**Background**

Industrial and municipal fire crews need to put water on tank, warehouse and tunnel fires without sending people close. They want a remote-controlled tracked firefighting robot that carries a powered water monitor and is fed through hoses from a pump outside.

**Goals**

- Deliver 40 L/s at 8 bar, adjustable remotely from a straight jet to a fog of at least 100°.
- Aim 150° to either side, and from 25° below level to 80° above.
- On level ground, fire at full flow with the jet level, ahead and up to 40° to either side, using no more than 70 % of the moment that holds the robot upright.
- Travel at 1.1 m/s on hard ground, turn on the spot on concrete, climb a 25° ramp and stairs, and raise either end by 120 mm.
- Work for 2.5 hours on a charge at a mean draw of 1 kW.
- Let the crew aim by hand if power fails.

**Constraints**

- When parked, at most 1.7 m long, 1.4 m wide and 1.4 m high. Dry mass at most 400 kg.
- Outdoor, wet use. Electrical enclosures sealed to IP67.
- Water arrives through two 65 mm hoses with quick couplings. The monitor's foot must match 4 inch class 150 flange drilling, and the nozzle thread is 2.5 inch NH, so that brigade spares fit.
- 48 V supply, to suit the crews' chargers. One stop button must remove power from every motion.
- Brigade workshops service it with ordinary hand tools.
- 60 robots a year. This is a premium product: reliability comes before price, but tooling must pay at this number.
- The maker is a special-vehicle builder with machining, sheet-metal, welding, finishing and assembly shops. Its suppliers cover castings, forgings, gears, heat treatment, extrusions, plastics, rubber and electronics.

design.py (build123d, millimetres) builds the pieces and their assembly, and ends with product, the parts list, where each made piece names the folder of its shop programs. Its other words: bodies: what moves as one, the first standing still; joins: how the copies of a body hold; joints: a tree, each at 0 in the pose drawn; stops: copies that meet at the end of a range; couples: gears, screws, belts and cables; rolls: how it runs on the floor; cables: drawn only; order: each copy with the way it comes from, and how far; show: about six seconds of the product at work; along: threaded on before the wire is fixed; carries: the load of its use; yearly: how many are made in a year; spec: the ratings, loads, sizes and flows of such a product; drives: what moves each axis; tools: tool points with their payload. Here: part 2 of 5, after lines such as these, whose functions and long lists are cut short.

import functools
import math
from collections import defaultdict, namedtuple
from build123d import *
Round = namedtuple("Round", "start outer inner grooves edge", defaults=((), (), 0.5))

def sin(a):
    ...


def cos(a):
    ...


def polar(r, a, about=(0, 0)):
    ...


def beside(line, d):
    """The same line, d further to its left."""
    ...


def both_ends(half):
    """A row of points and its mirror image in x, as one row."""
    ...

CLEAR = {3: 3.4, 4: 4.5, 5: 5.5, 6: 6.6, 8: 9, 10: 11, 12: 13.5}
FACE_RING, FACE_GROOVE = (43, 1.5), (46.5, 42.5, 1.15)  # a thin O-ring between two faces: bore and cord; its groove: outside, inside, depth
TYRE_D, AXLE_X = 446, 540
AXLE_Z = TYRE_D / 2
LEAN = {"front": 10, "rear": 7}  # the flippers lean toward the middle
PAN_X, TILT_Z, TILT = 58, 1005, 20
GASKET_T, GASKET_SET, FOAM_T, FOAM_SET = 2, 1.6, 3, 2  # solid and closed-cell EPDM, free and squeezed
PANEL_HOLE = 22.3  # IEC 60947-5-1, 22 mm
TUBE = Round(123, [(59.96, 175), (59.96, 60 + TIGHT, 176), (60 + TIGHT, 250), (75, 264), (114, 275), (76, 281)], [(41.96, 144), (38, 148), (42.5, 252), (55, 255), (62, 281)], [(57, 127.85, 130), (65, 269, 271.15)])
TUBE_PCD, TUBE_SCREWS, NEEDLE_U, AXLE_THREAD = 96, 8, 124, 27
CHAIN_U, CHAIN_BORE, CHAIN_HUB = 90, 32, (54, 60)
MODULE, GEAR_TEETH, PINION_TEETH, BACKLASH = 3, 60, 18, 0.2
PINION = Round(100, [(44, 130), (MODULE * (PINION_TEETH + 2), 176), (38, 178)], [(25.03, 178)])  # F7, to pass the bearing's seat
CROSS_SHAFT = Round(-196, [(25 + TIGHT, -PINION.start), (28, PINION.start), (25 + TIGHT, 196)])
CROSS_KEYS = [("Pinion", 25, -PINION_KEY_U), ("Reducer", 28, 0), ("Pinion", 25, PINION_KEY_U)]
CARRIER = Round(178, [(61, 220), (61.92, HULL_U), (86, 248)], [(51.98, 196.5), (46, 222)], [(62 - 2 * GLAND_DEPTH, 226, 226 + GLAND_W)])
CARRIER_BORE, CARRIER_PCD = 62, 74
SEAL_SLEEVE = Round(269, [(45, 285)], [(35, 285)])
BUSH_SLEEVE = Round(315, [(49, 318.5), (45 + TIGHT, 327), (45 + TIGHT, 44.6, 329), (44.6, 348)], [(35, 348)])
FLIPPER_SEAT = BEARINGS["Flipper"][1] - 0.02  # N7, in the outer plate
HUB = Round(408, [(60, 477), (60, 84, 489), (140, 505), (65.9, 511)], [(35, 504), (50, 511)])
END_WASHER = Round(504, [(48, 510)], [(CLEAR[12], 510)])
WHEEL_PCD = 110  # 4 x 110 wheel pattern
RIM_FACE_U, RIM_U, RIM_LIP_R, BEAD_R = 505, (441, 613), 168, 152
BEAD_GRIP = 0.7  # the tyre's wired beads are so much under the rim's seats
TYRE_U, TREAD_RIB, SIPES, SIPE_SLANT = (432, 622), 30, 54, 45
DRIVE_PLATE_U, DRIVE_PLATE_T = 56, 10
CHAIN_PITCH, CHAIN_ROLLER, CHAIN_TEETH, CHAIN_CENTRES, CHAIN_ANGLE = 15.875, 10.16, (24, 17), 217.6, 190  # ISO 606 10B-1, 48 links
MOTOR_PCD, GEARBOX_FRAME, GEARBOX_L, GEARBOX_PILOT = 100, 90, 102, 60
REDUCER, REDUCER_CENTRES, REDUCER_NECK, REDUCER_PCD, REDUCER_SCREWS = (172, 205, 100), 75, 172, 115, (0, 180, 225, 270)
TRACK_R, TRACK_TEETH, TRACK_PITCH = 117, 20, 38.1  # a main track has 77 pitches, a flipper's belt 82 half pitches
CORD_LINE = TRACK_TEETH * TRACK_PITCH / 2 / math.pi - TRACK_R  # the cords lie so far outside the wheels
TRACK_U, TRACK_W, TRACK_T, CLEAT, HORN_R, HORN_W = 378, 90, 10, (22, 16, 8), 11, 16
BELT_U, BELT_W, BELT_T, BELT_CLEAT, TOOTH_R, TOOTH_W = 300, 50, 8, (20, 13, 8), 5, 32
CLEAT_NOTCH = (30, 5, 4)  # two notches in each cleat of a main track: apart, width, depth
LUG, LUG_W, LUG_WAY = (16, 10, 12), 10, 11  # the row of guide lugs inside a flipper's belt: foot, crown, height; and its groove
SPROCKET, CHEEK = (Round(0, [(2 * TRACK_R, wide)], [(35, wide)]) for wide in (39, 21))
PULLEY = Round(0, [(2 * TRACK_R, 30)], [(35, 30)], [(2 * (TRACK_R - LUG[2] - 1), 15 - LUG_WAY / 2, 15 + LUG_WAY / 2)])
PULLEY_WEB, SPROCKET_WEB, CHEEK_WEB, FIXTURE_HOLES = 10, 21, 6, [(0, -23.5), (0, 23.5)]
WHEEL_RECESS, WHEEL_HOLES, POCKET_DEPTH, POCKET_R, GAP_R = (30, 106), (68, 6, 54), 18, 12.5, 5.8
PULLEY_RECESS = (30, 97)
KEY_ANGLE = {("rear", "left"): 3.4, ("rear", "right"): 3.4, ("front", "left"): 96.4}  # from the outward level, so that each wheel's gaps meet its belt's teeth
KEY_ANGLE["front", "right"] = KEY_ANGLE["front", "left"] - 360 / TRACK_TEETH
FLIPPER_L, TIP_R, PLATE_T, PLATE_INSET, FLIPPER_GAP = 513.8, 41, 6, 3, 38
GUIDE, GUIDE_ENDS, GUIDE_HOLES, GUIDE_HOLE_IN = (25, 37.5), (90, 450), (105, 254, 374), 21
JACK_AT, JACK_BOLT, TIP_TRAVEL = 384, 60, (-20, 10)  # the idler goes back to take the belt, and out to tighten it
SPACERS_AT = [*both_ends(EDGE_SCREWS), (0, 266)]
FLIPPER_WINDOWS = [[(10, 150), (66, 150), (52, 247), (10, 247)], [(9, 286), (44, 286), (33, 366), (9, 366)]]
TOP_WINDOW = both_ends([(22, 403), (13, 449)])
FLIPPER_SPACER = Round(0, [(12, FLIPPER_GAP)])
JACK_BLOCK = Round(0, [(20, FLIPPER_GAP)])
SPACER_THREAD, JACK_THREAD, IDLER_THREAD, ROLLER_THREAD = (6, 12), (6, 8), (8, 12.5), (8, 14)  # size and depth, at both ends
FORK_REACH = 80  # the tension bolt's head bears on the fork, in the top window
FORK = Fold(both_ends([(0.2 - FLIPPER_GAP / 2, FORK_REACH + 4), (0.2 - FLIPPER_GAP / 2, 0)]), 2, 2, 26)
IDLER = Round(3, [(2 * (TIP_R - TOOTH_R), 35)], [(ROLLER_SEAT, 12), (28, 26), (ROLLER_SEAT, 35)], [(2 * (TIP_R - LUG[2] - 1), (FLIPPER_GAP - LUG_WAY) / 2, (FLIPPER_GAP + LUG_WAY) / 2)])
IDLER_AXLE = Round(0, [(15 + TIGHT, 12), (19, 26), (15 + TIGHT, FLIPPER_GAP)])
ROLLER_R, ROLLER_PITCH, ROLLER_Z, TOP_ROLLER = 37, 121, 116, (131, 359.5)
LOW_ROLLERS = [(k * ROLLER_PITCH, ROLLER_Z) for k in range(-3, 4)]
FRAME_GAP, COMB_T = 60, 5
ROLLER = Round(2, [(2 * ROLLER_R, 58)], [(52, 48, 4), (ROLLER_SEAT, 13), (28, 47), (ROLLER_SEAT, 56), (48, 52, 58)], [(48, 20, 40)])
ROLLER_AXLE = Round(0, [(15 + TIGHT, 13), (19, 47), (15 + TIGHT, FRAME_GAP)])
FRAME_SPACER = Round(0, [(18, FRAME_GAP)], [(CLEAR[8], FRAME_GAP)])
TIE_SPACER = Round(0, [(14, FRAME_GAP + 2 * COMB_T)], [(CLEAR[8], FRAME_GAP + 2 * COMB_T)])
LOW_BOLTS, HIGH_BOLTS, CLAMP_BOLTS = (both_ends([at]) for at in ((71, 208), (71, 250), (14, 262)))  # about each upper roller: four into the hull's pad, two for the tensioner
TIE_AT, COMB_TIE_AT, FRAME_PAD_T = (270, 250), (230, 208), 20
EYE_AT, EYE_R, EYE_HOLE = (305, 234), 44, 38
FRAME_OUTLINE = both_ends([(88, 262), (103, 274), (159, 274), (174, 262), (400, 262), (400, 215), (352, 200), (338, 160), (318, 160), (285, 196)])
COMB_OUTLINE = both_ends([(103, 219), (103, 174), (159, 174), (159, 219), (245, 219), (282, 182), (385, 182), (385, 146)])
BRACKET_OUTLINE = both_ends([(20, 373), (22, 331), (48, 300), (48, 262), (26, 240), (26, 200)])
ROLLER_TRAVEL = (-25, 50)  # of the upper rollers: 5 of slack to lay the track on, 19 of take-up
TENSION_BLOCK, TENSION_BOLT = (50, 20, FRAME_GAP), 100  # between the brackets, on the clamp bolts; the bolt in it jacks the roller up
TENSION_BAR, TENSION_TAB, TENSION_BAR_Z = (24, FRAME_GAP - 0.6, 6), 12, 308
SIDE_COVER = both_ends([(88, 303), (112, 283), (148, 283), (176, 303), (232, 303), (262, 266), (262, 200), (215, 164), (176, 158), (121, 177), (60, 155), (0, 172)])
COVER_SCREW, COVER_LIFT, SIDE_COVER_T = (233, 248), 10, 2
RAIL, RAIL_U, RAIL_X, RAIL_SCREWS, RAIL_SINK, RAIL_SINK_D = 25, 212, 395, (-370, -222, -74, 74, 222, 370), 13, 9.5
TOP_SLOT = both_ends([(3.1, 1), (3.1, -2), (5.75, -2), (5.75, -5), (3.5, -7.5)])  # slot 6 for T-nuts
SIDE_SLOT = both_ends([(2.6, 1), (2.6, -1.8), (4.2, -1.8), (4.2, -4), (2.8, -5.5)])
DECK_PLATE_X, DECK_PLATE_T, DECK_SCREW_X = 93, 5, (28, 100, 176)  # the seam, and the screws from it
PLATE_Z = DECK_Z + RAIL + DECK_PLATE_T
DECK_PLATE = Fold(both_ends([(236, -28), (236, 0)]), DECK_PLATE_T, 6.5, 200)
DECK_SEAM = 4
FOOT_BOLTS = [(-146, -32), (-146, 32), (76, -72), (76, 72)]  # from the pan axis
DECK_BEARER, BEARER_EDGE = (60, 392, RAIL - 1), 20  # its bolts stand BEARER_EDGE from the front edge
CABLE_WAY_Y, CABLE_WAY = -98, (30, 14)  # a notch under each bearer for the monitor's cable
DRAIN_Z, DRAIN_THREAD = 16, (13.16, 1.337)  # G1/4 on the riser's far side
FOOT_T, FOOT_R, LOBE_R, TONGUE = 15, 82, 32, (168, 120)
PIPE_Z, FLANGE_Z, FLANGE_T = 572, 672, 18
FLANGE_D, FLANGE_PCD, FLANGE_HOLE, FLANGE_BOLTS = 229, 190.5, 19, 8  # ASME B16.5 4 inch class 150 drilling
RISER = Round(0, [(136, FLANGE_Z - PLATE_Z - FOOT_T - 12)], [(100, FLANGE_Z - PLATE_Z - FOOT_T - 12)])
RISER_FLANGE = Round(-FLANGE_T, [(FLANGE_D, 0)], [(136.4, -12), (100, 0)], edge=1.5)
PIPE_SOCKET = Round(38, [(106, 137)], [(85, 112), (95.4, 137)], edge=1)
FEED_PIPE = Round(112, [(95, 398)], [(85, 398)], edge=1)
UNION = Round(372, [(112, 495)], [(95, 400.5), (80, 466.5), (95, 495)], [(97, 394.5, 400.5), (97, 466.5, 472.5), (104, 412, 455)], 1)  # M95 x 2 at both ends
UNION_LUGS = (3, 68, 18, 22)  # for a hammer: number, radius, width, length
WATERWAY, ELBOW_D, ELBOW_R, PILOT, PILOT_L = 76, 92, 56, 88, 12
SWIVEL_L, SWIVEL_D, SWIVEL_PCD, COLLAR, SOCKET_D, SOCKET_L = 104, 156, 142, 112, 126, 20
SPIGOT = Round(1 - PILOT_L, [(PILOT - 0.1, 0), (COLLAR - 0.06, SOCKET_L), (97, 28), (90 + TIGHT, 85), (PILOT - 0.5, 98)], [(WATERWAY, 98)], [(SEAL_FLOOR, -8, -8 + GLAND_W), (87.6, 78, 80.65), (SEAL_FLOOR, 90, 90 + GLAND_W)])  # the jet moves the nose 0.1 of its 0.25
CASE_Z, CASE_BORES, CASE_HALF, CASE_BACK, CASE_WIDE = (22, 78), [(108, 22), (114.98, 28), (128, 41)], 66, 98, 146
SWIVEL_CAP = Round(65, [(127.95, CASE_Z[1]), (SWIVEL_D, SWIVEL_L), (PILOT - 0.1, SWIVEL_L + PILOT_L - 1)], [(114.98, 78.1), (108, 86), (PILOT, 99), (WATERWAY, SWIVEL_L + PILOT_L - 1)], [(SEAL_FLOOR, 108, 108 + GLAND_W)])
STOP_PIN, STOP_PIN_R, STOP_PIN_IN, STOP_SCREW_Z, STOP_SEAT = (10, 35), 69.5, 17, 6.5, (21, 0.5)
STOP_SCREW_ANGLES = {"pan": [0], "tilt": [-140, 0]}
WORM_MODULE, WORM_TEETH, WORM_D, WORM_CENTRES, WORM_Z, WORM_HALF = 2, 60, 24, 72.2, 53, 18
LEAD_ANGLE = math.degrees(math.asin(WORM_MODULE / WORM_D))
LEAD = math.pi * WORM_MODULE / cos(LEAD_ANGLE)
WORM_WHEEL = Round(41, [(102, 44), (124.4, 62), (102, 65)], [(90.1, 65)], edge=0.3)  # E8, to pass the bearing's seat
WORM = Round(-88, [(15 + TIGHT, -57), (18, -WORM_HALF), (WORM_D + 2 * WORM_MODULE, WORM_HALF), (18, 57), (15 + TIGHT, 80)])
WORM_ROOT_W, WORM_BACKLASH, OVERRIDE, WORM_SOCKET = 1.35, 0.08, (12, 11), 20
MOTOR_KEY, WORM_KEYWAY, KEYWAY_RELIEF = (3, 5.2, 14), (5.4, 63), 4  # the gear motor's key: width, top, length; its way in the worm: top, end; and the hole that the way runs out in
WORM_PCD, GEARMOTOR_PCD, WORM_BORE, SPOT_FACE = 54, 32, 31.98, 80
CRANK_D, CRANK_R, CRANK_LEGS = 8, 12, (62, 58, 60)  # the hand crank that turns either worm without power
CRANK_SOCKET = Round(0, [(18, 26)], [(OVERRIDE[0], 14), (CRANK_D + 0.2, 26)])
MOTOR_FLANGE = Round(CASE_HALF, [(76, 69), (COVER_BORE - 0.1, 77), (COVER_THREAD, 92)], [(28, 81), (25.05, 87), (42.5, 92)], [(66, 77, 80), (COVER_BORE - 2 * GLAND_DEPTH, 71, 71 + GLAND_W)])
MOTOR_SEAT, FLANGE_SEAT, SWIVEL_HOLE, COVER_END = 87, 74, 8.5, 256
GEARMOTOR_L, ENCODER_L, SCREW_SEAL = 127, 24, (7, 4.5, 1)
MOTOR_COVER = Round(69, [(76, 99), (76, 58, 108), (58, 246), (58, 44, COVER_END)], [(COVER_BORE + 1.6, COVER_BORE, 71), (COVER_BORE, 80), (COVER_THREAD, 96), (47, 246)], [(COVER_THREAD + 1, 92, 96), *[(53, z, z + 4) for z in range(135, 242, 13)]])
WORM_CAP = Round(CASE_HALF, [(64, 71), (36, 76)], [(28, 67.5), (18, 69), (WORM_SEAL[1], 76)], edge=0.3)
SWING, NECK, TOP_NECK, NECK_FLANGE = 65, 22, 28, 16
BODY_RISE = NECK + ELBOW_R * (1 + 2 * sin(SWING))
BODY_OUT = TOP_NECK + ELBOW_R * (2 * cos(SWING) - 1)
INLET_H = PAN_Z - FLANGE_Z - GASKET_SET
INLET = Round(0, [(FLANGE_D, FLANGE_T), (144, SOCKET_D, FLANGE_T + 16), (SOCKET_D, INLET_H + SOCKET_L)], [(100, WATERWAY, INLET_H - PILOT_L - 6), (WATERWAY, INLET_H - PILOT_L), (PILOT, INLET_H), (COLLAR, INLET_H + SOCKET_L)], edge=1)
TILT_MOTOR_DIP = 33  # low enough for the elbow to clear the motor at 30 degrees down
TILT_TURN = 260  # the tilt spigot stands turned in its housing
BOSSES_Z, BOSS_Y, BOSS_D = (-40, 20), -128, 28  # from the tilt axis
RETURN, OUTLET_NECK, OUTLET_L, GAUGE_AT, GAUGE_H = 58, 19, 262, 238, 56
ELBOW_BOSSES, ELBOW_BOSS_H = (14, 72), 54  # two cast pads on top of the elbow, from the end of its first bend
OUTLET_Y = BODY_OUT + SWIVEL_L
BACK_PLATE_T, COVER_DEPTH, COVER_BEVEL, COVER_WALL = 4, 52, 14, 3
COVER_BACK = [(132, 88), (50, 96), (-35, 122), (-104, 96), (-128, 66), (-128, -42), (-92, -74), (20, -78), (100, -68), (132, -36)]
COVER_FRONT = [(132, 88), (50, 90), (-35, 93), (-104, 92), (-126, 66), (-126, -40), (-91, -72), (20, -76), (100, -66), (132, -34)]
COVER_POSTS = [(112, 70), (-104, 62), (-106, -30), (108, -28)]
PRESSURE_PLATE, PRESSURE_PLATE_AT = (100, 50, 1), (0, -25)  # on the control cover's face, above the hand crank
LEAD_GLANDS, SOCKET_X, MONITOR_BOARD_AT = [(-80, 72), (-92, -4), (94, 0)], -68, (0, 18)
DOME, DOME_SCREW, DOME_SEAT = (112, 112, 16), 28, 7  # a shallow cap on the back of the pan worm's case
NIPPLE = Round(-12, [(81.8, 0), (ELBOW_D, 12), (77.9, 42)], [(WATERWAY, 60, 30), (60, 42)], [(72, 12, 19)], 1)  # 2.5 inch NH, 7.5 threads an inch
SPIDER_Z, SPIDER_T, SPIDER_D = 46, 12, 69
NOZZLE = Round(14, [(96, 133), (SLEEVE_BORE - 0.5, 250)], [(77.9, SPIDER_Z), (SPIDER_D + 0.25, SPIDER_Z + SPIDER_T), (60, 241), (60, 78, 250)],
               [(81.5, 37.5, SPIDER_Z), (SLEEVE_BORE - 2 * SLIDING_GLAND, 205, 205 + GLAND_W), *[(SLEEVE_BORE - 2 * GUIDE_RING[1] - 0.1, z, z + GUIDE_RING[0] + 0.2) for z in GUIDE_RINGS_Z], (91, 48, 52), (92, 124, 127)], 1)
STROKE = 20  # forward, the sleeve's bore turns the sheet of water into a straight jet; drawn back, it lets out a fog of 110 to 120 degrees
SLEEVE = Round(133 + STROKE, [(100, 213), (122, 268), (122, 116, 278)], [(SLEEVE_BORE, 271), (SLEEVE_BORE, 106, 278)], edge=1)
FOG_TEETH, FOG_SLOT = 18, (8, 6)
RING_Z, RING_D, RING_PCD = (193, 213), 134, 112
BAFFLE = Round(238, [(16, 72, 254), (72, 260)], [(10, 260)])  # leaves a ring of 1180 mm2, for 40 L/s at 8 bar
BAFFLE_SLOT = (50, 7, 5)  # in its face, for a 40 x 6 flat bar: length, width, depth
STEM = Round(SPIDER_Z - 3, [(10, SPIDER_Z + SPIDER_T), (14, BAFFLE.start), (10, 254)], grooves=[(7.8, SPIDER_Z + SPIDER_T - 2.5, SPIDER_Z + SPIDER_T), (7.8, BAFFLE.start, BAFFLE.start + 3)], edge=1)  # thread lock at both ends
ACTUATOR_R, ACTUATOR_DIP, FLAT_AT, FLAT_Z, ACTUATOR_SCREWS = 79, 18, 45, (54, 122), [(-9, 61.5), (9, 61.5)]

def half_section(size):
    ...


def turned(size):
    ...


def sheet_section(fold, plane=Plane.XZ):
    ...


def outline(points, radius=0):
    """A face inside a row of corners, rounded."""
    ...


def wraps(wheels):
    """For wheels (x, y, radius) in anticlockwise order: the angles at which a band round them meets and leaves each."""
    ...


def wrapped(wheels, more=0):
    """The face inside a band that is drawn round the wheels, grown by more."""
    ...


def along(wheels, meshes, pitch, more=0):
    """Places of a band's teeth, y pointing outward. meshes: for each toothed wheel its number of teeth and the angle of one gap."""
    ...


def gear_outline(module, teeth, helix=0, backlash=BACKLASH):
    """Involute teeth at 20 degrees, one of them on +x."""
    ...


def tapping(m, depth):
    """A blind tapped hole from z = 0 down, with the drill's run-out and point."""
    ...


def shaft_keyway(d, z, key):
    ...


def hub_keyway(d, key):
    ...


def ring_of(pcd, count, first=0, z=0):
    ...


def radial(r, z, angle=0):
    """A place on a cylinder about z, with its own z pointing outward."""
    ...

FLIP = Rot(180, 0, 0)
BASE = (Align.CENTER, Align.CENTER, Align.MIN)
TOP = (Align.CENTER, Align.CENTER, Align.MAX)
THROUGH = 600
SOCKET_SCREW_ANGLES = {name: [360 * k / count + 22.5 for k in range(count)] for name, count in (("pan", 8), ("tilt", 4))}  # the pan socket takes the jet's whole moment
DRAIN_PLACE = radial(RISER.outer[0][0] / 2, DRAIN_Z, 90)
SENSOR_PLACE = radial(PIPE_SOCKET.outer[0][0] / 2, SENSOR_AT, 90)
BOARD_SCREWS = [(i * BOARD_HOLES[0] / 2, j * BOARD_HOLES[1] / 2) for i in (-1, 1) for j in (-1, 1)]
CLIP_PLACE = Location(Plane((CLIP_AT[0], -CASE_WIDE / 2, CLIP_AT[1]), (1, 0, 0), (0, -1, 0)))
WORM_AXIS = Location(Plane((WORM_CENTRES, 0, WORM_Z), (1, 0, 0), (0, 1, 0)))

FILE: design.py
def make_pinion():
    with BuildPart() as pinion:
        revolve(half_section(PINION), Axis.Z)
        extrude(gear_outline(MODULE, PINION_TEETH), THROUGH, mode=Mode.INTERSECT)
        extrude(hub_keyway(25, "Pinion"), THROUGH, mode=Mode.SUBTRACT)
    return pinion.part


def make_cross_shaft():
    with BuildPart() as shaft:
        revolve(half_section(CROSS_SHAFT), Axis.Z)
        for key, d, z in CROSS_KEYS:
            extrude(shaft_keyway(d, z, key), 10, mode=Mode.SUBTRACT)
    return shaft.part


def make_bearing_carrier():
    with BuildPart() as carrier:
        revolve(half_section(CARRIER), Axis.Z)
        with PolarLocations(CARRIER_PCD / 2, 4, 45):
            Hole(CLEAR[5] / 2, THROUGH)
    return carrier.part


def make_seal_sleeve():
    return turned(SEAL_SLEEVE)


def make_bush_sleeve():
    return turned(BUSH_SLEEVE)


def make_end_washer():
    return turned(END_WASHER)


def make_wheel_hub():
    with BuildPart() as hub:
        revolve(half_section(HUB), Axis.Z)
        extrude(hub_keyway(35, "Hub"), THROUGH, mode=Mode.SUBTRACT)
        with PolarLocations(WHEEL_PCD / 2, 4):
            Hole(10 / 2, THROUGH)
    return hub.part


def track_wheel(size, web, gaps=0, radius=0, depth=THROUGH, recess=WHEEL_RECESS):
    with BuildPart() as wheel:
        revolve(half_section(size), Axis.Z)
        with BuildSketch(Plane.XY.offset(web)):
            Circle(recess[1])
            Circle(recess[0], mode=Mode.SUBTRACT)
        extrude(amount=THROUGH, mode=Mode.SUBTRACT)
        with PolarLocations(*WHEEL_HOLES[:2]):
            Hole(WHEEL_HOLES[2] / 2)
        with Locations(*FIXTURE_HOLES):
            Hole(CLEAR[5] / 2)
        if gaps:
            with PolarLocations(TRACK_R, gaps):
                Cylinder(radius, depth, align=BASE, mode=Mode.SUBTRACT)
        extrude(hub_keyway(35, "Hub"), THROUGH, mode=Mode.SUBTRACT)
    return wheel.part


def make_track_sprocket():
    return track_wheel(SPROCKET, SPROCKET_WEB, TRACK_TEETH, POCKET_R, POCKET_DEPTH)


def make_sprocket_cheek():
    return track_wheel(CHEEK, CHEEK_WEB)


def make_flipper_pulley():
    return track_wheel(PULLEY, PULLEY_WEB, 2 * TRACK_TEETH, GAP_R, recess=PULLEY_RECESS)


# ================================================================ flippers
FLIPPER_WHEELS = [(0, 0, TRACK_R), (0, FLIPPER_L, TIP_R)]


def flipper_plate(bore, bolts):
    with BuildPart() as plate:
        with BuildSketch():
            add(wrapped(FLIPPER_WHEELS, -PLATE_INSET))
            for window in (TOP_WINDOW, *FLIPPER_WINDOWS, *[[(-x, y) for x, y in w] for w in FLIPPER_WINDOWS]):
                add(outline(window, 4), mode=Mode.SUBTRACT)
            with Locations((0, FLIPPER_L + sum(TIP_TRAVEL) / 2)):
                SlotCenterToCenter(TIP_TRAVEL[1] - TIP_TRAVEL[0], 8.5, rotation=90, mode=Mode.SUBTRACT)
        extrude(amount=PLATE_T)
        Hole(bore / 2)
        with Locations(*SPACERS_AT, (0, JACK_AT)):
            Hole(CLEAR[6] / 2)
        if bolts:
            with PolarLocations(TUBE_PCD / 2, bolts, 90):
                Hole(CLEAR[8] / 2)
    return plate.part


def make_inner_flipper_plate():
    return flipper_plate(TUBE.outer[-1][0] + 0.4, TUBE_SCREWS)


def make_outer_flipper_plate():
    return flipper_plate(FLIPPER_SEAT, 0)


def tapped_pillar(size, m, depth):
    with BuildPart() as pillar:
        revolve(half_section(size), Axis.Z)
        with Locations(Pos(0, 0, size.outer[-1][-1]), FLIP):
            add(tapping(m, depth), mode=Mode.SUBTRACT)
    return pillar.part


def make_flipper_spacer():
    return tapped_pillar(FLIPPER_SPACER, *SPACER_THREAD)


def make_jack_block():
    with BuildPart() as block:
        add(tapped_pillar(JACK_BLOCK, *JACK_THREAD))
        with Locations(radial(0, FLIPPER_GAP / 2, 90)):
            Hole(8 / 2)
    return block.part


def make_tension_fork():
    with BuildPart() as fork:
        extrude(sheet_section(FORK), FORK.width / 2, both=True)
        fillet(fork.edges().filter_by(Axis.X).group_by(Axis.Z)[-1], 3)
        with BuildSketch(Plane.YZ):
            with Locations((0, FORK_REACH + 10)):
                SlotCenterToCenter(20, 15.4, rotation=90)
        extrude(amount=FLIPPER_GAP, both=True, mode=Mode.SUBTRACT)
    return fork.part


def make_track_guide():
    with BuildPart() as guide:
        with Locations((GUIDE_HOLE_IN - TOOTH_R - 0.5, GUIDE_ENDS[0])):
            Box(GUIDE[0], GUIDE_ENDS[1] - GUIDE_ENDS[0], GUIDE[1], align=(Align.MAX, Align.MIN, Align.CENTER))
        with Locations((GUIDE_HOLE_IN - LUG[2] - 1, 0)):
            Box(LUG[2], THROUGH, LUG_WAY, align=(Align.MIN, Align.MIN, Align.CENTER), mode=Mode.SUBTRACT)
        with Locations(*[(0, s) for s in GUIDE_HOLES]):
            Hole(12.5 / 2)
    return guide.part


def make_tip_idler():
    return turned(IDLER)


def make_idler_axle():
    return tapped_pillar(IDLER_AXLE, *IDLER_THREAD)


# ================================================================ track frames
def make_roller():
    return turned(ROLLER)


def make_roller_axle():
    return tapped_pillar(ROLLER_AXLE, *ROLLER_THREAD)


def make_frame_spacer():
    return turned(FRAME_SPACER)


def make_tie_spacer():
    return turned(TIE_SPACER)


def about_top_rollers(bolts):
    return [(side * TOP_ROLLER[0] + x, z) for side in (-1, 1) for x, z in bolts]


def make_frame_plate():
    with BuildPart() as plate:
        with BuildSketch():
            add(outline(FRAME_OUTLINE, 8))
            with Locations(*both_ends([EYE_AT, (0, EYE_AT[1])])):
                Circle(EYE_R)
                Circle(EYE_HOLE / 2, mode=Mode.SUBTRACT)
        extrude(amount=PLATE_T)
        with Locations(*about_top_rollers(LOW_BOLTS + HIGH_BOLTS + CLAMP_BOLTS), *both_ends([TIE_AT, COMB_TIE_AT])):
            Hole(CLEAR[8] / 2)
        with Locations(*both_ends([COVER_SCREW])):
            Hole(5 / 2)
    return plate.part


def make_roller_comb():
    with BuildPart() as comb:
        with BuildSketch():
            add(outline(COMB_OUTLINE, 8))
            with Locations(*LOW_ROLLERS):
                add(wrapped([(0, 0, 15), (0, 36, 19)]))
        extrude(amount=COMB_T)
        with Locations(*LOW_ROLLERS, *about_top_rollers(LOW_BOLTS), *both_ends([COMB_TIE_AT])):
            Hole(8.5 / 2)
    return comb.part


def make_tension_bracket():
    with BuildPart() as bracket:
        with BuildSketch():
            add(outline(BRACKET_OUTLINE, 12))
            with Locations(*[(x, z - sum(ROLLER_TRAVEL) / 2) for x, z in CLAMP_BOLTS]):
                SlotCenterToCenter(ROLLER_TRAVEL[1] - ROLLER_TRAVEL[0], CLEAR[8], rotation=90, mode=Mode.SUBTRACT)
            with Locations((0, TENSION_BAR_Z + TENSION_BAR[2])):
                Rectangle(TENSION_TAB + 0.5, TENSION_BAR[2] + 0.5, align=(Align.CENTER, Align.MAX), mode=Mode.SUBTRACT)
        extrude(amount=COMB_T)
        with Locations((0, TOP_ROLLER[1])):
            Hole(8.5 / 2)
    return bracket.part


def make_tension_block():
    with BuildPart() as block:
        Box(*TENSION_BLOCK)
        with Locations(*[(x, 0) for x, _ in CLAMP_BOLTS]):
            Hole(CLEAR[8] / 2)
        with Locations(Plane.XZ):
            Hole(8 / 2)
    return block.part


def make_tension_bar():
    with BuildPart() as bar:
        with BuildSketch():
            Rectangle(*TENSION_BAR[:2])
            Rectangle(TENSION_TAB, TENSION_BAR[1] + 2 * COMB_T)
        extrude(amount=TENSION_BAR[2])
    return bar.part


def make_side_cover():
    with BuildPart() as cover:
        extrude(outline(SIDE_COVER, 36), SIDE_COVER_T)
        with Locations(*both_ends([COVER_SCREW])):
            Hole(CLEAR[5] / 2)
    return cover.part


# ================================================================ deck and feed
def rail_section():
    with BuildSketch() as section:
        RectangleRounded(RAIL, RAIL, 1.5)
        for angle, slot in ((0, TOP_SLOT), (90, SIDE_SLOT), (-90, SIDE_SLOT)):
            add(Rot(0, 0, angle) * Pos(0, RAIL / 2) * outline(slot, 0.4), mode=Mode.SUBTRACT)
    return section.sketch


def make_deck_rail():
    with BuildPart() as rail:
        extrude(Plane.YZ * rail_section(), RAIL_X, both=True)
        with Locations(*[(x, 0, RAIL / 2) for x in RAIL_SCREWS]):
            CounterBoreHole(CLEAR[5] / 2, RAIL_SINK_D / 2, RAIL_SINK)
    return rail.part


def make_deck_plate():
    """x is measured from the seam; the same plate, turned round, serves in front and behind."""
    with BuildPart() as plate:
        extrude(sheet_section(DECK_PLATE, Plane.YZ.offset((DECK_SEAM + DECK_PLATE.width) / 2)), DECK_PLATE.width / 2, both=True)
        with Locations(*[(x, u) for x in DECK_SCREW_X for u in (-RAIL_U, RAIL_U)]):
            Hole(CLEAR[6] / 2)
        with Locations(*[(abs(PAN_X + x - DECK_PLATE_X), y) for x, y in FOOT_BOLTS]):
            Hole(CLEAR[10] / 2)
    return plate.part


def make_deck_bearer():
    with BuildPart() as bearer:
        with Locations((DECK_BEARER[0] / 2 - BEARER_EDGE, 0)):
            Box(*DECK_BEARER)
        with Locations((0, CABLE_WAY_Y, -DECK_BEARER[2] / 2)):
            Box(THROUGH, *CABLE_WAY, align=BASE, mode=Mode.SUBTRACT)
        with Locations(*[(0, y) for _, y in FOOT_BOLTS]):
            Hole(10 / 2)
    return bearer.part


def make_pedestal_foot():
    with BuildPart() as foot:
        with BuildSketch():
            Circle(FOOT_R)
            RectangleRounded(*TONGUE, 16, align=(Align.MAX, Align.CENTER))
            for at in FOOT_BOLTS[2:]:
                add(wrapped([(0, 0, 2 * LOBE_R), (*at, LOBE_R)]))
        extrude(amount=FOOT_T)
        with Locations(*FOOT_BOLTS):
            Hole(CLEAR[10] / 2)
    return foot.part


def make_riser():
    with BuildPart() as riser:
        revolve(half_section(RISER), Axis.Z)
        with Locations(radial(0, PIPE_Z - PLATE_Z - FOOT_T)):
            Cylinder(PIPE_SOCKET.inner[0][0] / 2, THROUGH, align=BASE, mode=Mode.SUBTRACT)
            with Locations((0, 0, PIPE_SOCKET.start)):
                Cylinder(PIPE_SOCKET.outer[0][0] / 2 + 0.2, THROUGH, align=BASE, mode=Mode.SUBTRACT)
        with Locations(DRAIN_PLACE):
            Hole(DRAIN_THREAD[0] / 2, 25)
    return riser.part


def make_riser_flange():
    with BuildPart() as flange:
        revolve(half_section(RISER_FLANGE), Axis.Z)
        with PolarLocations(FLANGE_PCD / 2, FLANGE_BOLTS, 180 / FLANGE_BOLTS):
            Hole(FLANGE_HOLE / 2)
    return flange.part


def make_pipe_socket():
    with BuildPart() as socket:
        revolve(half_section(PIPE_SOCKET), Axis.Z)
        with Locations(SENSOR_PLACE):
            Hole(DRAIN_THREAD[0] / 2, 20)
    return socket.part


def make_feed_pipe():
    return turned(FEED_PIPE)


def make_pipe_union():
    (count, reach, width, long), (floor, z0, z1) = UNION_LUGS, UNION.grooves[-1]
    with BuildPart() as union:
        revolve(half_section(UNION), Axis.Z)
        with BuildSketch(Plane.XY.offset((z0 + z1 - long) / 2)):
            with PolarLocations(0, count):
                Rectangle(reach, width, align=(Align.MIN, Align.CENTER))
            Circle(floor / 2 - 3, mode=Mode.SUBTRACT)
        extrude(amount=long)
    return union.part


def washer(outer, bore, thick):
    with BuildPart() as ring:
        Cylinder(outer / 2, thick, align=BASE)
        Hole(bore / 2)
    return ring.part


def make_flange_gasket():
    with BuildPart() as gasket:  # full face, for flat flanges
        add(washer(FLANGE_D - 3, RISER.inner[0][0], GASKET_T))
        with PolarLocations(FLANGE_PCD / 2, FLANGE_BOLTS, 180 / FLANGE_BOLTS):
            Hole(16.5 / 2)
    return gasket.part


# ================================================================ monitor
def socket_screw_places(swivel, z):
    """The heads of the countersunk screws round a swivel's socket."""
    return [radial(SOCKET_D / 2 - 0.4, z, a) for a in SOCKET_SCREW_ANGLES[swivel]]


def stop_screw_places(swivel):
    return [radial(SOCKET_D / 2 - STOP_SEAT[1], STOP_SCREW_Z, a) for a in STOP_SCREW_ANGLES[swivel]]


def stop_screw_hole():
    with BuildPart() as hole:
        with Locations((STOP_SCREW_Z - SOCKET_L, 0)):  # a flat for the head, open to the socket's face
            Box(2 * STOP_SEAT[0], STOP_SEAT[0], 3, align=BASE)
        Cylinder(SWIVEL_HOLE / 2, 10, align=TOP)
    return hole.part


def socket_screw_hole():
    with BuildPart() as hole:  # ISO 10642 M6
        revolve(Plane.XZ * outline([(0, 1), (7.72, 1), (CLEAR[6] / 2, CLEAR[6] / 2 - 6.72), (CLEAR[6] / 2, -10), (0, -10)]), Axis.Z)
    return hole.part


def make_monitor_inlet():
    with BuildPart() as inlet:
        revolve(half_section(INLET), Axis.Z)
        with PolarLocations(FLANGE_PCD / 2, FLANGE_BOLTS, 180 / FLANGE_BOLTS):
            Hole(FLANGE_HOLE / 2)
        with Locations(*socket_screw_places("pan", INLET_H + SOCKET_L / 2)):
            add(socket_screw_hole(), mode=Mode.SUBTRACT)
        with Locations((0, 0, INLET_H)), Locations(*stop_screw_places("pan")):
            add(stop_screw_hole(), mode=Mode.SUBTRACT)
    return inlet.part


def make_swivel_spigot():
    with BuildPart() as spigot:
        revolve(half_section(SPIGOT), Axis.Z)
        extrude(shaft_keyway(90, WORM_Z, "Swivel"), 10, mode=Mode.SUBTRACT)
        with Locations(*[radial(COLLAR / 2, SOCKET_L / 2, a) for a in SOCKET_SCREW_ANGLES["pan"]]):
            add(tapping(6, 11), mode=Mode.SUBTRACT)
        with Locations(*[radial(COLLAR / 2, STOP_SCREW_Z, a) for a in STOP_SCREW_ANGLES["tilt"]]):
            add(tapping(8, 11.5), mode=Mode.SUBTRACT)
    return spigot.part


def case_outline():
    with BuildSketch() as shape:
        Circle(SWIVEL_D / 2)
        RectangleRounded(CASE_BACK, 2 * CASE_HALF, 2, align=(Align.MIN, Align.CENTER))
        fillet(shape.vertices().filter_by_position(Axis.X, 1, SWIVEL_D / 2), 12)
        Rectangle(THROUGH, CASE_WIDE, mode=Mode.INTERSECT)
    return shape.sketch


def make_swivel_housing():
    with BuildPart() as case:
        extrude(Pos(0, 0, CASE_Z[0]) * case_outline(), CASE_Z[1] - CASE_Z[0])
        for d, z in CASE_BORES:
            with Locations((0, 0, z)):
                Cylinder(d / 2, THROUGH, align=BASE, mode=Mode.SUBTRACT)
        with PolarLocations(SWIVEL_PCD / 2, 4, 45):
            Hole(SWIVEL_HOLE / 2)
        with Locations(WORM_AXIS * Pos(0, 0, CASE_HALF), WORM_AXIS * FLIP * Pos(0, 0, CASE_HALF)):
            Cylinder(SPOT_FACE / 2, 6, align=BASE, mode=Mode.SUBTRACT)
            with PolarLocations(WORM_PCD / 2, 4, 45):
                add(tapping(4, 9), mode=Mode.SUBTRACT)
        with Locations(WORM_AXIS):
            Hole(WORM_BORE / 2)
        with Locations((-STOP_PIN_R, 0, CASE_Z[0])):
            Cylinder(STOP_PIN[0] / 2 - 0.01, STOP_PIN_IN, align=BASE, mode=Mode.SUBTRACT)
        with Locations(CLIP_PLACE):
            add(tapping(4, 6.5), mode=Mode.SUBTRACT)
        with Locations(radial(CASE_BACK, WORM_Z)):
            Hole(6 / 2, CASE_BACK - WORM_CENTRES)  # grease nipple
            with GridLocations(0, 2 * DOME_SCREW, 1, 2):
                add(tapping(4, 6.5), mode=Mode.SUBTRACT)
    return case.part


def make_swivel_cap():
    with BuildPart() as cap:
        revolve(half_section(SWIVEL_CAP), Axis.Z)
        with PolarLocations(SWIVEL_PCD / 2, 4, 45):
            Hole(SWIVEL_HOLE / 2)
    return cap.part


def make_worm_wheel():
    reach = WORM_Z - WORM_WHEEL.start + 1
    twist = math.degrees(2 * reach * sin(LEAD_ANGLE) / (WORM_MODULE * WORM_TEETH))
    teeth = gear_outline(WORM_MODULE, WORM_TEETH, LEAD_ANGLE, WORM_BACKLASH)
    with BuildPart() as wheel:
        loft([Pos(0, 0, WORM_Z + side * reach) * Rot(0, 0, side * twist) * teeth for side in (-1, 1)], ruled=True)
        revolve(half_section(WORM_WHEEL), Axis.Z, mode=Mode.INTERSECT)
        extrude(hub_keyway(90, "Swivel"), THROUGH, mode=Mode.SUBTRACT)
    return wheel.part


def make_worm():
    root, top = WORM_D / 2 - 1.25 * WORM_MODULE, WORM_D / 2 + WORM_MODULE + 0.5
    flare = WORM_ROOT_W / 2 + (top - root) * sin(20) / cos(20)
    with BuildPart() as groove:
        with BuildLine():
            Helix(LEAD, LEAD, WORM_D / 2)
        with BuildSketch(Plane.XZ):
            Polygon((root, -WORM_ROOT_W / 2), (top, -flare), (top, flare), (root, WORM_ROOT_W / 2), align=None)
        sweep(is_frenet=True)
    with BuildPart() as worm:
        revolve(Rot(0, 0, 90) * half_section(WORM), Axis.Z)
        for n in range(-4, 4):
            add(Pos(0, 0, n * LEAD) * groove.part, mode=Mode.SUBTRACT)
        with BuildSketch(Plane.XY.offset(WORM.start)):  # hexagon for the hand crank
            Circle(WORM_D / 2)
            RegularPolygon(OVERRIDE[0] / 2, 6, major_radius=False, mode=Mode.SUBTRACT)
        extrude(amount=OVERRIDE[1], mode=Mode.SUBTRACT)
        with Locations((0, 0, WORM.outer[-1][-1])):
            Hole(8 / 2, WORM_SOCKET)
        with Locations((0, 0, WORM_KEYWAY[1])):
            Box(WORM_KEYWAY[0], MOTOR_KEY[0], WORM_SOCKET, align=(Align.MIN, Align.CENTER, Align.MIN), mode=Mode.SUBTRACT)
        with Locations(radial(7.5, WORM_KEYWAY[1])):
            Hole(KEYWAY_RELIEF / 2, 7.5)
    return worm.part


def make_hand_crank():
    shank, throw, handle = CRANK_LEGS
    with BuildPart() as crank:
        with BuildLine():
            FilletPolyline((-shank, 0), (0, 0), (0, -throw), (handle, -throw), radius=CRANK_R)
        with BuildSketch(Plane.YZ.offset(-shank)):
            Circle(CRANK_D / 2)
        sweep()
    return crank.part


def make_crank_socket():
    with BuildPart() as socket:
        revolve(half_section(CRANK_SOCKET), Axis.Z)
        with BuildSketch():
            RegularPolygon(OVERRIDE[0] / 2 + 0.1, 6, major_radius=False)
        extrude(amount=OVERRIDE[1], mode=Mode.SUBTRACT)
    return socket.part


def face_groove():
    return Pos(0, 0, CASE_HALF) * washer(*FACE_GROOVE)


def make_worm_cap():
    with BuildPart() as cap:
        revolve(half_section(WORM_CAP), Axis.Z)
        add(face_groove(), mode=Mode.SUBTRACT)
        with PolarLocations(WORM_PCD / 2, 4, 45):
            Hole(CLEAR[4] / 2, THROUGH)
    return cap.part


def make_motor_flange():
    with BuildPart() as flange:
        revolve(half_section(MOTOR_FLANGE), Axis.Z)
        with Locations(*ring_of(WORM_PCD, 4, 45, MOTOR_FLANGE.outer[-1][1])):
            CounterBoreHole(CLEAR[4] / 2, 4, MOTOR_FLANGE.outer[-1][1] - FLANGE_SEAT, THROUGH)
        with Locations(Pos(0, 0, CASE_HALF) * FLIP), PolarLocations(GEARMOTOR_PCD / 2, 4):
            CounterBoreHole(CLEAR[4] / 2, 4, 15, THROUGH)
        add(face_groove(), mode=Mode.SUBTRACT)
    return flange.part


def make_motor_cover():
    with BuildPart() as cover:
        revolve(half_section(MOTOR_COVER), Axis.Z)
        with Locations((0, 0, COVER_END)):
            Hole(12 / 2, 12)  # M12 x 1.5: the lead leaves on the axis, so the cover screws on over it
    return cover.part


def pipe_run(moves, d):
    """A round pipe in the XY plane that leaves the origin along +y. A move is a length, or a bend to the left as a list of one angle."""
    at, way = (0, 0), 90
    with BuildPart() as pipe:
        for move in moves:
            with BuildSketch(Plane(at, (0, 0, 1), polar(1, way))):
                Circle(d / 2)
            if isinstance(move, list):
                side = math.copysign(1, move[0])
                centre = polar(ELBOW_R, way + side * 90, at)
                revolve(axis=Axis(centre, (0, 0, side)), revolution_arc=abs(move[0]))
                way += move[0]
                at = polar(ELBOW_R, way - side * 90, centre)
            else:
                extrude(amount=move)
                at = polar(move, way, at)
    return pipe.part


# Both castings are drawn lying in their parting plane, XY, with the water coming in at the origin along +y.
INTAKE = Location(Plane((0, 0, 0), (1, 0, 0), (0, 1, 0)))
BODY_RUN = [NECK, [SWING], [-90 - SWING], TOP_NECK]
BODY_OUTLET = Location(Plane((BODY_OUT, BODY_RISE, 0), (0, 1, 0), (-1, 0, 0))) * Rot(0, 0, TILT_MOTOR_DIP)
BODY_BOSSES = [Location(Plane((BOSS_Y, BODY_RISE + z, 0), (0, 1, 0), (-1, 0, 0))) for z in BOSSES_Z]
CROSSING = (OUTLET_Y + OUTLET_NECK + ELBOW_R * (2 * cos(RETURN) - 1)) / sin(RETURN)
OUTLET_RUN = [OUTLET_NECK, [-90 - RETURN], CROSSING, [RETURN], OUTLET_L - ELBOW_R * (1 + 2 * sin(RETURN)) - CROSSING * cos(RETURN)]
OUTLET_MOUTH = Location(Plane((OUTLET_L, -OUTLET_Y, 0), (0, -1, 0), (1, 0, 0)))
OUTLET_SOCKET = INTAKE * Rot(0, 0, 270 - TILT - TILT_MOTOR_DIP - TILT_TURN) * FLIP
GAUGE_PLACE = Pos(GAUGE_AT, -OUTLET_Y, -GAUGE_H) * FLIP
ELBOW_BOSS_PLACES = [Pos(*polar(s, -RETURN, polar(ELBOW_R, 90 - RETURN, (ELBOW_R, OUTLET_NECK))), -ELBOW_BOSS_H) * FLIP for s in ELBOW_BOSSES]


def neck_edges(skin):
    """Where the pipe runs into the cone of a flange."""
    return [e for f in skin.faces().filter_by(GeomType.CONE) for e in f.edges().filter_by(GeomType.CIRCLE) if abs(2 * e.radius - ELBOW_D) < 0.01]


@functools.cache
def body_skin():
    flange = Round(0, [(SWIVEL_D, NECK_FLANGE), (SWIVEL_D, ELBOW_D - 2, NECK - 2.5)], edge=0)
    with BuildPart() as skin:
        add(pipe_run(BODY_RUN, ELBOW_D))
        with Locations(INTAKE, BODY_OUTLET):
            add(turned(flange))
        fillet(neck_edges(skin), 2.5)
        with Locations(*BODY_BOSSES):
            Cylinder(BOSS_D / 2, 76, align=TOP)
    return skin.part

def make_monitor_body():
    with BuildPart() as body:
        add(body_skin())
        add(pipe_run(BODY_RUN, WATERWAY), mode=Mode.SUBTRACT)
        with Locations(INTAKE, BODY_OUTLET):
            Hole(PILOT / 2, PILOT_L)
            Cone(PILOT / 2 + 1, PILOT / 2 - 1, 2, align=BASE, mode=Mode.SUBTRACT)
            with PolarLocations(SWIVEL_PCD / 2, 4, 45):
                Hole(8 / 2, NECK_FLANGE + 4)
        with Locations(*BODY_BOSSES):
            add(tapping(8, 14), mode=Mode.SUBTRACT)
    return body.part


@functools.cache
def outlet_skin():
    bell = Round(-SOCKET_L, [(SOCKET_D, 5), (SOCKET_D, ELBOW_D - 2, OUTLET_NECK - 1.5)], edge=0)
    with BuildPart() as skin:
        add(pipe_run(OUTLET_RUN, ELBOW_D))
        with Locations(INTAKE):
            add(turned(bell))
        fillet(neck_edges(skin), 3)
        with Locations(GAUGE_PLACE):
            Cone(15, 11, 16, align=TOP)
        with Locations(*ELBOW_BOSS_PLACES):
            Cone(10, 6, 12, align=TOP)
    return skin.part


def make_outlet_elbow():
    with BuildPart() as elbow:
        add(outlet_skin())
        add(pipe_run(OUTLET_RUN, WATERWAY), mode=Mode.SUBTRACT)
        with Locations(INTAKE):
            Hole(PILOT / 2, PILOT_L)
            Cone(PILOT / 2 + 1, PILOT / 2 - 1, 2, align=BASE, mode=Mode.SUBTRACT)
            Cylinder(COLLAR / 2, SOCKET_L, align=TOP, mode=Mode.SUBTRACT)
        with Locations(OUTLET_SOCKET), Locations(*socket_screw_places("tilt", SOCKET_L / 2)):
            add(socket_screw_hole(), mode=Mode.SUBTRACT)
        with Locations(OUTLET_SOCKET), Locations(*stop_screw_places("tilt")):
            add(stop_screw_hole(), mode=Mode.SUBTRACT)
        with Locations(OUTLET_MOUTH):
            Hole(NIPPLE.outer[0][0] / 2 + 0.1, 0.5 - NIPPLE.start)
        with Locations(GAUGE_PLACE):
            Hole(9.73 / 2, 25)  # G1/8
    return elbow.part


def make_control_plate():
    with BuildPart() as plate:
        extrude(outline(COVER_BACK, 12), BACK_PLATE_T)
        for places, d in (([(0, z) for z in BOSSES_Z], CLEAR[8]), (COVER_POSTS, CLEAR[4]), (LEAD_GLANDS, 12.3)):
            with Locations(*places):
                Hole(d / 2)
        with Locations(MONITOR_BOARD_AT), Locations(*BOARD_SCREWS):
            Hole(3 / 2)
    return plate.part


SOCKET_PLACE = Location(Plane((SOCKET_X, -77, 19), (1, 0, 0), (0, -1, 0)))


def cover_form(inset):
    def level(points, more, z):
        return Pos(0, 0, z) * outline(beside([points[-1], *points, points[0]], inset + more)[1:-1], 12 - inset)

    with BuildPart() as form:
        loft([level(COVER_BACK, 0, 0), level(COVER_FRONT, 0, COVER_DEPTH - COVER_BEVEL - inset / 3), level(COVER_FRONT, 10 - inset / 2, COVER_DEPTH - inset)], ruled=True)
    return form.part


def make_control_cover():
    with BuildPart() as cover:
        add(cover_form(0))
        add(cover_form(COVER_WALL), mode=Mode.SUBTRACT)
        split(bisect_by=Plane.XY.offset(FOAM_SET))  # the rim bears on the gasket, the posts on the plate
        with Locations(*COVER_POSTS):
            Cylinder(6, COVER_DEPTH - 2, align=BASE)
            Hole(5 / 2, 10)  # heat-set inserts
        with Locations(SOCKET_PLACE):
            Cylinder(16, 8, align=TOP)
            Hole(PANEL_HOLE / 2, 10)
    return cover.part


def make_pressure_plate():
    with BuildPart() as plate:
        with BuildSketch():
            RectangleRounded(*PRESSURE_PLATE[:2], 4)
        extrude(amount=PRESSURE_PLATE[2])
    return plate.part


def make_cover_gasket():
    with BuildPart() as gasket:
        with BuildSketch():
            add(outline(COVER_BACK, 12))
            offset(amount=-7, mode=Mode.SUBTRACT)
        extrude(amount=FOAM_T)
    return gasket.part


def dome_form(inset):
    wide, high, deep = DOME
    with BuildPart() as form:
        for z, f in ((0, 1), (0.4, 0.97), (0.8, 0.85), (1, 0.68)):
            with BuildSketch(Plane.XY.offset(z * (deep - inset))):
                with Locations((-26, 0)):
                    Ellipse(f * high / 2 - inset, f * wide / 2 - inset)
        loft()
    return form.part


def make_pan_dome():
    with BuildPart() as dome:
        add(dome_form(0))
        add(dome_form(COVER_WALL), mode=Mode.SUBTRACT)
        with GridLocations(0, 2 * DOME_SCREW, 1, 2):
            posts = Cylinder(7, DOME[2], align=BASE, mode=Mode.PRIVATE)
        add(posts & dome_form(1))
        with Locations((0, 0, DOME[2])), GridLocations(0, 2 * DOME_SCREW, 1, 2):
            CounterBoreHole(CLEAR[4] / 2, 4.2, DOME[2] - DOME_SEAT)
    return dome.part


# ================================================================ nozzle; z runs along the jet from the elbow's mouth, +x toward the actuator
def make_outlet_nipple():
    return turned(NIPPLE)


def make_nozzle_body():
    with BuildPart() as body:
        revolve(half_section(NOZZLE), Axis.Z)
        with Locations((FLAT_AT, 0, FLAT_Z[0])):
            Box(10, 60, FLAT_Z[1] - FLAT_Z[0], align=(Align.MIN, Align.CENTER, Align.MIN), mode=Mode.SUBTRACT)
        with Locations(*[Pos(0, y) * radial(FLAT_AT, z) for y, z in ACTUATOR_SCREWS]):
            add(tapping(5, 7.5), mode=Mode.SUBTRACT)
    return body.part


def make_pattern_sleeve():
    with BuildPart() as sleeve:
        revolve(half_section(SLEEVE), Axis.Z)
        with Locations((0, 0, SLEEVE.outer[-1][-1])), PolarLocations(55, FOG_TEETH):
            Box(30, *FOG_SLOT, align=TOP, mode=Mode.SUBTRACT)
        with Locations(Pos(0, 0, RING_Z[1]) * FLIP), PolarLocations(RING_PCD / 2, 3, 60):
            add(tapping(5, 12), mode=Mode.SUBTRACT)
    return sleeve.part


def make_pattern_ring():
    with BuildPart() as ring:
        extrude(wrapped([(0, 0, RING_D / 2), (ACTUATOR_R, 0, 12)]), RING_Z[1] - RING_Z[0])
        Hole(SLEEVE.outer[0][0] / 2 + 0.25)
        with PolarLocations(RING_PCD / 2, 3, 60):
            Hole(CLEAR[5] / 2)
        with Locations((ACTUATOR_R, 0)):
            Hole(CLEAR[6] / 2)
    return ring.part


def make_stem_spider():
    with BuildPart() as spider:
        with BuildSketch() as star:
            Circle(12)
            with PolarLocations(0, 3):
                Rectangle(SPIDER_D, 8, align=(Align.MIN, Align.CENTER))
            fillet([v for v in star.vertices() if Vector(v).length < SPIDER_D / 2], 3)
            Circle(SPIDER_D / 2, mode=Mode.INTERSECT)
        extrude(amount=SPIDER_T)
        Hole(10 / 2)
    return spider.part


def make_baffle_stem():
    return turned(STEM)


def make_baffle():
    length, width, depth = BAFFLE_SLOT
    with BuildPart() as baffle:
        revolve(half_section(BAFFLE), Axis.Z)
        with BuildSketch(Plane.XY.offset(BAFFLE.outer[-1][-1])):
            SlotOverall(length, width)
        extrude(amount=-depth, mode=Mode.SUBTRACT)
    return baffle.part


# ================================================================ bought: tracks and wheels
def rubber_track(wheels, width, thick, cleat, cleats, teeth, tooth_r, tooth_w):
    foot, crown, high = cleat
    with BuildPart() as track:
        with BuildSketch():
            add(wrapped(wheels, thick))
            with Locations(*cleats):
                add(outline(both_ends([(foot / 2, thick - 2), (crown / 2, thick + high)])))
            add(wrapped(wheels), mode=Mode.SUBTRACT)
        extrude(amount=width / 2, both=True)
        with BuildSketch(mode=Mode.PRIVATE) as tooth:
            Circle(tooth_r)
            split(bisect_by=Plane.XZ.offset(-2))
        with BuildSketch():
            with Locations(*teeth):
                add(tooth.sketch)
        extrude(amount=tooth_w / 2, both=True)
    return track.part


def make_main_track():
    wheels = [(AXLE_X, AXLE_Z, TRACK_R), *[(*at, ROLLER_R) for at in both_ends([TOP_ROLLER])], (-AXLE_X, AXLE_Z, TRACK_R), (*LOW_ROLLERS[0], ROLLER_R), (*LOW_ROLLERS[-1], ROLLER_R)]
    places = along(wheels, {0: (TRACK_TEETH, KEY_ANGLE["rear", "left"]), 3: (TRACK_TEETH, 180 - KEY_ANGLE["front", "left"])}, TRACK_PITCH, CORD_LINE)
    apart, wide, deep = CLEAT_NOTCH
    with BuildPart() as track:
        add(rubber_track(wheels, TRACK_W, TRACK_T, CLEAT, places, places, HORN_R, HORN_W))
        with BuildSketch(Plane.XY.offset(-apart / 2), Plane.XY.offset(apart / 2)):
            add(wrapped(wheels, TRACK_T + CLEAT[2] + deep))
            add(wrapped(wheels, TRACK_T + CLEAT[2] - deep), mode=Mode.SUBTRACT)
        extrude(amount=wide / 2, both=True, mode=Mode.SUBTRACT)
    return track.part


def make_flipper_track():
    places = along(FLIPPER_WHEELS, {0: (2 * TRACK_TEETH, KEY_ANGLE["rear", "left"] - LEAN["rear"])}, TRACK_PITCH / 2, CORD_LINE)
    foot, crown, high = LUG
    with BuildPart() as track:
        add(rubber_track(FLIPPER_WHEELS, BELT_W, BELT_T, BELT_CLEAT, places[::2], places, TOOTH_R, TOOTH_W))
        with BuildSketch():
            with Locations(*places):
                add(outline(both_ends([(foot / 2, 1), (crown / 2, -high)])))
        extrude(amount=LUG_W / 2, both=True)
    return track.part


def make_tyre():
    # Four grooves, slanted sipes across the three middle ribs and straight ones over the shoulders
    middle, half, r, seat = sum(TYRE_U) / 2, (TYRE_U[1] - TYRE_U[0]) / 2, TYRE_D / 2, (RIM_U[1] - RIM_U[0]) / 2 - 6
    with BuildPart() as tyre:
        with BuildSketch(Plane.XZ.shift_origin((0, 0, middle))):
            with BuildLine():
                Line((r, 0), (r, half - 44))
                ThreePointArc((r, half - 44), (r - 10, half - 15), (r - 36, half))
                ThreePointArc((r - 36, half), (r - 47, half - 3), (RIM_LIP_R + 0.5, seat + 4))
                Polyline((RIM_LIP_R + 0.5, seat + 4), (RIM_LIP_R + 0.5, seat), (BEAD_R - BEAD_GRIP, seat), (BEAD_R - BEAD_GRIP, seat - 12), (r - 38, half - 9), (r - 20, half - 22), (r - 12, half - 44), (r - 12, 0))
                mirror(about=Plane.XZ)
            make_face()
            with Locations((r, 0)), GridLocations(0, TREAD_RIB, 1, 4):
                Rectangle(10, 6, mode=Mode.SUBTRACT)
        revolve(axis=Axis.Z)
        with BuildPart(mode=Mode.PRIVATE) as sipes:
            for side in (-1, 1):
                corners = [(r + 2, half - 44), (r - 4, half - 44), (r - 13, half - 18), (r - 26, half - 5), (r - 26, half + 2), (r + 2, half + 2)]
                extrude(Plane.XZ * outline([(x, middle + side * z) for x, z in corners]), 2.5, both=True)
        with PolarLocations(0, SIPES, 3):
            add(sipes.part, mode=Mode.SUBTRACT)
        with Locations(*[radial(r, middle + rib * TREAD_RIB, 720 * (n - rib / 2) / SIPES) * Rot(0, 0, SIPE_SLANT) for rib in (-1, 0, 1) for n in range(SIPES // 2)]):
            Box(TREAD_RIB / cos(SIPE_SLANT) - 4, 3, 8, mode=Mode.SUBTRACT)
    return tyre.part


def make_rim():
    (u0, u1), face = RIM_U, RIM_FACE_U
    barrel = [(RIM_LIP_R, u0), (RIM_LIP_R, u0 + 6), (BEAD_R, u0 + 6), (BEAD_R, u0 + 28), (142, u0 + 40), (142, u1 - 58), (BEAD_R, u1 - 44), (BEAD_R, u1 - 6), (RIM_LIP_R, u1 - 6), (RIM_LIP_R, u1),
              (160, u1), (147, u1 - 4), (147, u1 - 42), (137, u1 - 56), (137, u0 + 38), (147, u0 + 26), (147, u0)]
    with BuildPart() as rim:
        with BuildSketch(Plane.XZ):  # the dish that the spokes are cut from
            with BuildLine():
                ThreePointArc((33, face + 24), (104, face + 54), (146, u1 - 4))
                Polyline((146, u1 - 4), (152, u1 + 1), (162, u1 + 1), (162, u1 - 3), (150, u1 - 5), (150, u1 - 42))
                ThreePointArc((150, u1 - 42), (112, face + 28), (70, face + 4))
                Polyline((70, face + 4), (33, face + 4), (33, face + 24))
            make_face()
        revolve(axis=Axis.Z)
        with BuildSketch():
            with PolarLocations(0, 8):
                add(wrapped([(WHEEL_PCD / 2, 0, 17), (112, 0, 8.5)]))
                add(wrapped([(100, 0, 9.5), (164, 0, 5)]))
        extrude(amount=2 * THROUGH, mode=Mode.INTERSECT)
        revolve(Plane.XZ * outline(barrel), Axis.Z)
        revolve(half_section(Round(face, [(148, face + 14)], [(66, face + 14)])), Axis.Z)
        with Locations((0, 0, face + 54)), PolarLocations(WHEEL_PCD / 2, 4):
            CounterBoreHole(CLEAR[10] / 2, 11, 40)
    return rim.part


def make_hub_cap():
    return turned(Round(RIM_FACE_U + 8, [(66, RIM_FACE_U + 44), (66, 54, RIM_FACE_U + 52)], [(61, RIM_FACE_U + 44)]))


# ================================================================ bought: drives
SPROCKET_SCREW = radial(CHAIN_HUB[0] / 2, 20, 90)


def chain_wheels():
    return [(x, 0, CHAIN_PITCH / 2 / sin(180 / n)) for x, n in zip((0, CHAIN_CENTRES), CHAIN_TEETH)]


def chain_phases():
    """The angle of a tooth gap on each sprocket, from the line that joins them."""
    big, small = wheels = chain_wheels()
    first, leave = KEY_ANGLE["rear", "left"] - CHAIN_ANGLE, wraps(wheels)[0][1]
    links = (leave - first) * CHAIN_TEETH[0] / 360 + math.dist(polar(big[2], leave, big), polar(small[2], leave, small)) / CHAIN_PITCH
    return first, leave - links * 360 / CHAIN_TEETH[1]


def make_drive_chain():
    pins = [tuple(place.position)[:2] for place in along(chain_wheels(), dict(enumerate(zip(CHAIN_TEETH, chain_phases()))), CHAIN_PITCH)]
    with BuildPart() as chain:
        with BuildSketch(Plane.XY.offset(4.85), Plane.XY.offset(-8.25)):
            add(wrapped(chain_wheels(), 5))
            add(wrapped(chain_wheels(), -5), mode=Mode.SUBTRACT)
            with Locations(*pins):
                Circle(7.3)
        extrude(amount=3.4)
        with Locations(*pins):
            Cylinder(CHAIN_ROLLER / 2, 12)
    return chain.part


def chain_sprocket(k):
    r, seat, (hub, long) = chain_wheels()[k][2], CHAIN_ROLLER / 2 + 0.1, CHAIN_HUB
    with BuildPart() as sprocket:
        with BuildSketch():
            Circle(r + 3.4)
            with PolarLocations(r, CHAIN_TEETH[k]):
                add(wrapped([(0, 0, seat), (6, 0, seat + 2.9)]), mode=Mode.SUBTRACT)
        extrude(amount=4.55, both=True)
        Cylinder(hub / 2, long)
        Hole(CHAIN_BORE / 2)
        extrude(hub_keyway(CHAIN_BORE, "Sprocket"), long, both=True, mode=Mode.SUBTRACT)
        with Locations(SPROCKET_SCREW):
            Hole(6 / 2, hub / 2)
    return sprocket.part


def make_axle_sprocket():
    return chain_sprocket(0)


def make_motor_sprocket():
    return chain_sprocket(1)


def make_travel_gearbox():
    with BuildPart() as box:
        with BuildSketch(Plane.XY, Plane.XY.offset(20 - GEARBOX_L)):
            RectangleRounded(GEARBOX_FRAME, GEARBOX_FRAME, 8)
        extrude(amount=-20)
        Cylinder(44, 100, align=TOP)
        Cylinder(GEARBOX_PILOT / 2, 3, align=BASE)
        Hole(CHAIN_BORE / 2 + 0.05, 40)
        with PolarLocations(MOTOR_PCD / 2, 4, 45):
            Hole(8 / 2, 16)
    return box.part


def brake_motor(frame, length):
    """A square brushless motor with its brake and encoder, from z = 0 down."""
    with BuildPart() as motor:
        Box(frame, frame, length - 24, align=TOP)
        chamfer(motor.edges().filter_by(Axis.Z), frame / 8)
        Cylinder(frame / 2 - 4, length, align=TOP)
        with Locations((0, frame / 2, 55 - length)):
            Box(26, 20, 30)
    return motor.part


def make_travel_motor():
    return brake_motor(80, 175)


def make_travel_output_shaft():
    with BuildPart() as shaft:
        revolve(half_section(Round(-39.9, [(CHAIN_BORE, 64)])), Axis.Z)
        extrude(shaft_keyway(CHAIN_BORE, CHAIN_U - DRIVE_PLATE_U, "Sprocket"), 10, mode=Mode.SUBTRACT)
    return shaft.part


def make_flipper_reducer():
    with BuildPart() as case:
        with BuildSketch():
            with Locations((0, (REDUCER[1] - REDUCER[0]) / 2)):
                RectangleRounded(*REDUCER[:2], 24)
        extrude(amount=REDUCER[2] / 2, both=True)
        Cylinder(68, 2 * DRIVE_PLATE_U)
        with Locations(Pos(0, REDUCER_CENTRES) * radial(0, 0)):
            Cylinder(36, REDUCER_NECK - 60, align=TOP)
            Cylinder(31, REDUCER_NECK, align=TOP)  # planetary first stage
        Hole(45.1 / 2)
        Cylinder(63, 30.2, mode=Mode.SUBTRACT)
        with Locations((0, 0, DRIVE_PLATE_U)), PolarLocations(REDUCER_PCD / 2, 8):
            Hole(8 / 2, 16)
    return case.part


def make_flipper_motor():
    return brake_motor(60, 128)


def make_reducer_hollow_shaft():
    with BuildPart() as shaft:
        revolve(half_section(Round(-60, [(45, -15), (125, 15), (45, 60)], [(28.02, 60)])), Axis.Z)  # with the rim of its worm wheel
        extrude(hub_keyway(28, "Reducer"), 60, both=True, mode=Mode.SUBTRACT)
    return shaft.part


def make_gear_motor():
    with BuildPart() as motor:
        revolve(half_section(Round(-GEARMOTOR_L, [(41.8, -50), (42, 0), (25, 2.5)], edge=0.4)), Axis.Z)
        Hole(8.1 / 2, 8)
        with PolarLocations(GEARMOTOR_PCD / 2, 4):
            Hole(4 / 2, 8)
    return motor.part


def make_gear_motor_shaft():
    with BuildPart() as shaft:
        revolve(half_section(Round(-7.9, [(7.98, 22)], edge=0.4)), Axis.Z)
        with Locations((0, 0, 21.5)):
            Box(MOTOR_KEY[1], MOTOR_KEY[0], MOTOR_KEY[2], align=(Align.MAX, Align.CENTER, Align.MAX))  # its key
    return shaft.part


def make_position_encoder():
    return turned(Round(-GEARMOTOR_L - ENCODER_L, [(36, -GEARMOTOR_L)]))


def make_nozzle_actuator():
    with BuildPart() as case:
        with Locations((FLAT_AT, 0, FLAT_Z[0] + 1)):
            Box(4, 30, FLAT_Z[1] - FLAT_Z[0] - 2, align=(Align.MIN, Align.CENTER, Align.MIN))
        with Locations((FLAT_AT + 2, 0, 68)):
            Box(ACTUATOR_R - FLAT_AT, 28, 42, align=(Align.MIN, Align.CENTER, Align.MIN))
        with Locations((ACTUATOR_R, 0)):
            add(turned(Round(66, [(42, 112), (32, 168)], edge=2)))
        with Locations(Pos(ACTUATOR_R - 4, 0, 89) * Rot(-90, 0, 0)):
            add(turned(Round(8, [(45, 38), (42, 42), (45, 62), (42, 66), (45, 92)], edge=2)))
        with Locations((ACTUATOR_R, 0, 120)):
            Cylinder(8.05, STROKE + 10, align=BASE, mode=Mode.SUBTRACT)
            Cylinder(6.05, 60, align=BASE, mode=Mode.SUBTRACT)
        with Locations(*[Pos(0, y) * radial(FLAT_AT, z) for y, z in ACTUATOR_SCREWS]):
            Hole(CLEAR[5] / 2, 4)
    return case.part


def make_actuator_rod():
    with BuildPart() as rod:
        revolve(half_section(Round(120 + STROKE, [(16, 130 + STROKE), (12, RING_Z[0])], edge=0.3)), Axis.Z)
        with Locations((0, 0, RING_Z[0])):
            Hole(6 / 2, 14)
    return rod.part


# ================================================================ bought: electrics
TERMINALS = {"plus": (60, 62), "minus": (60, -62)}
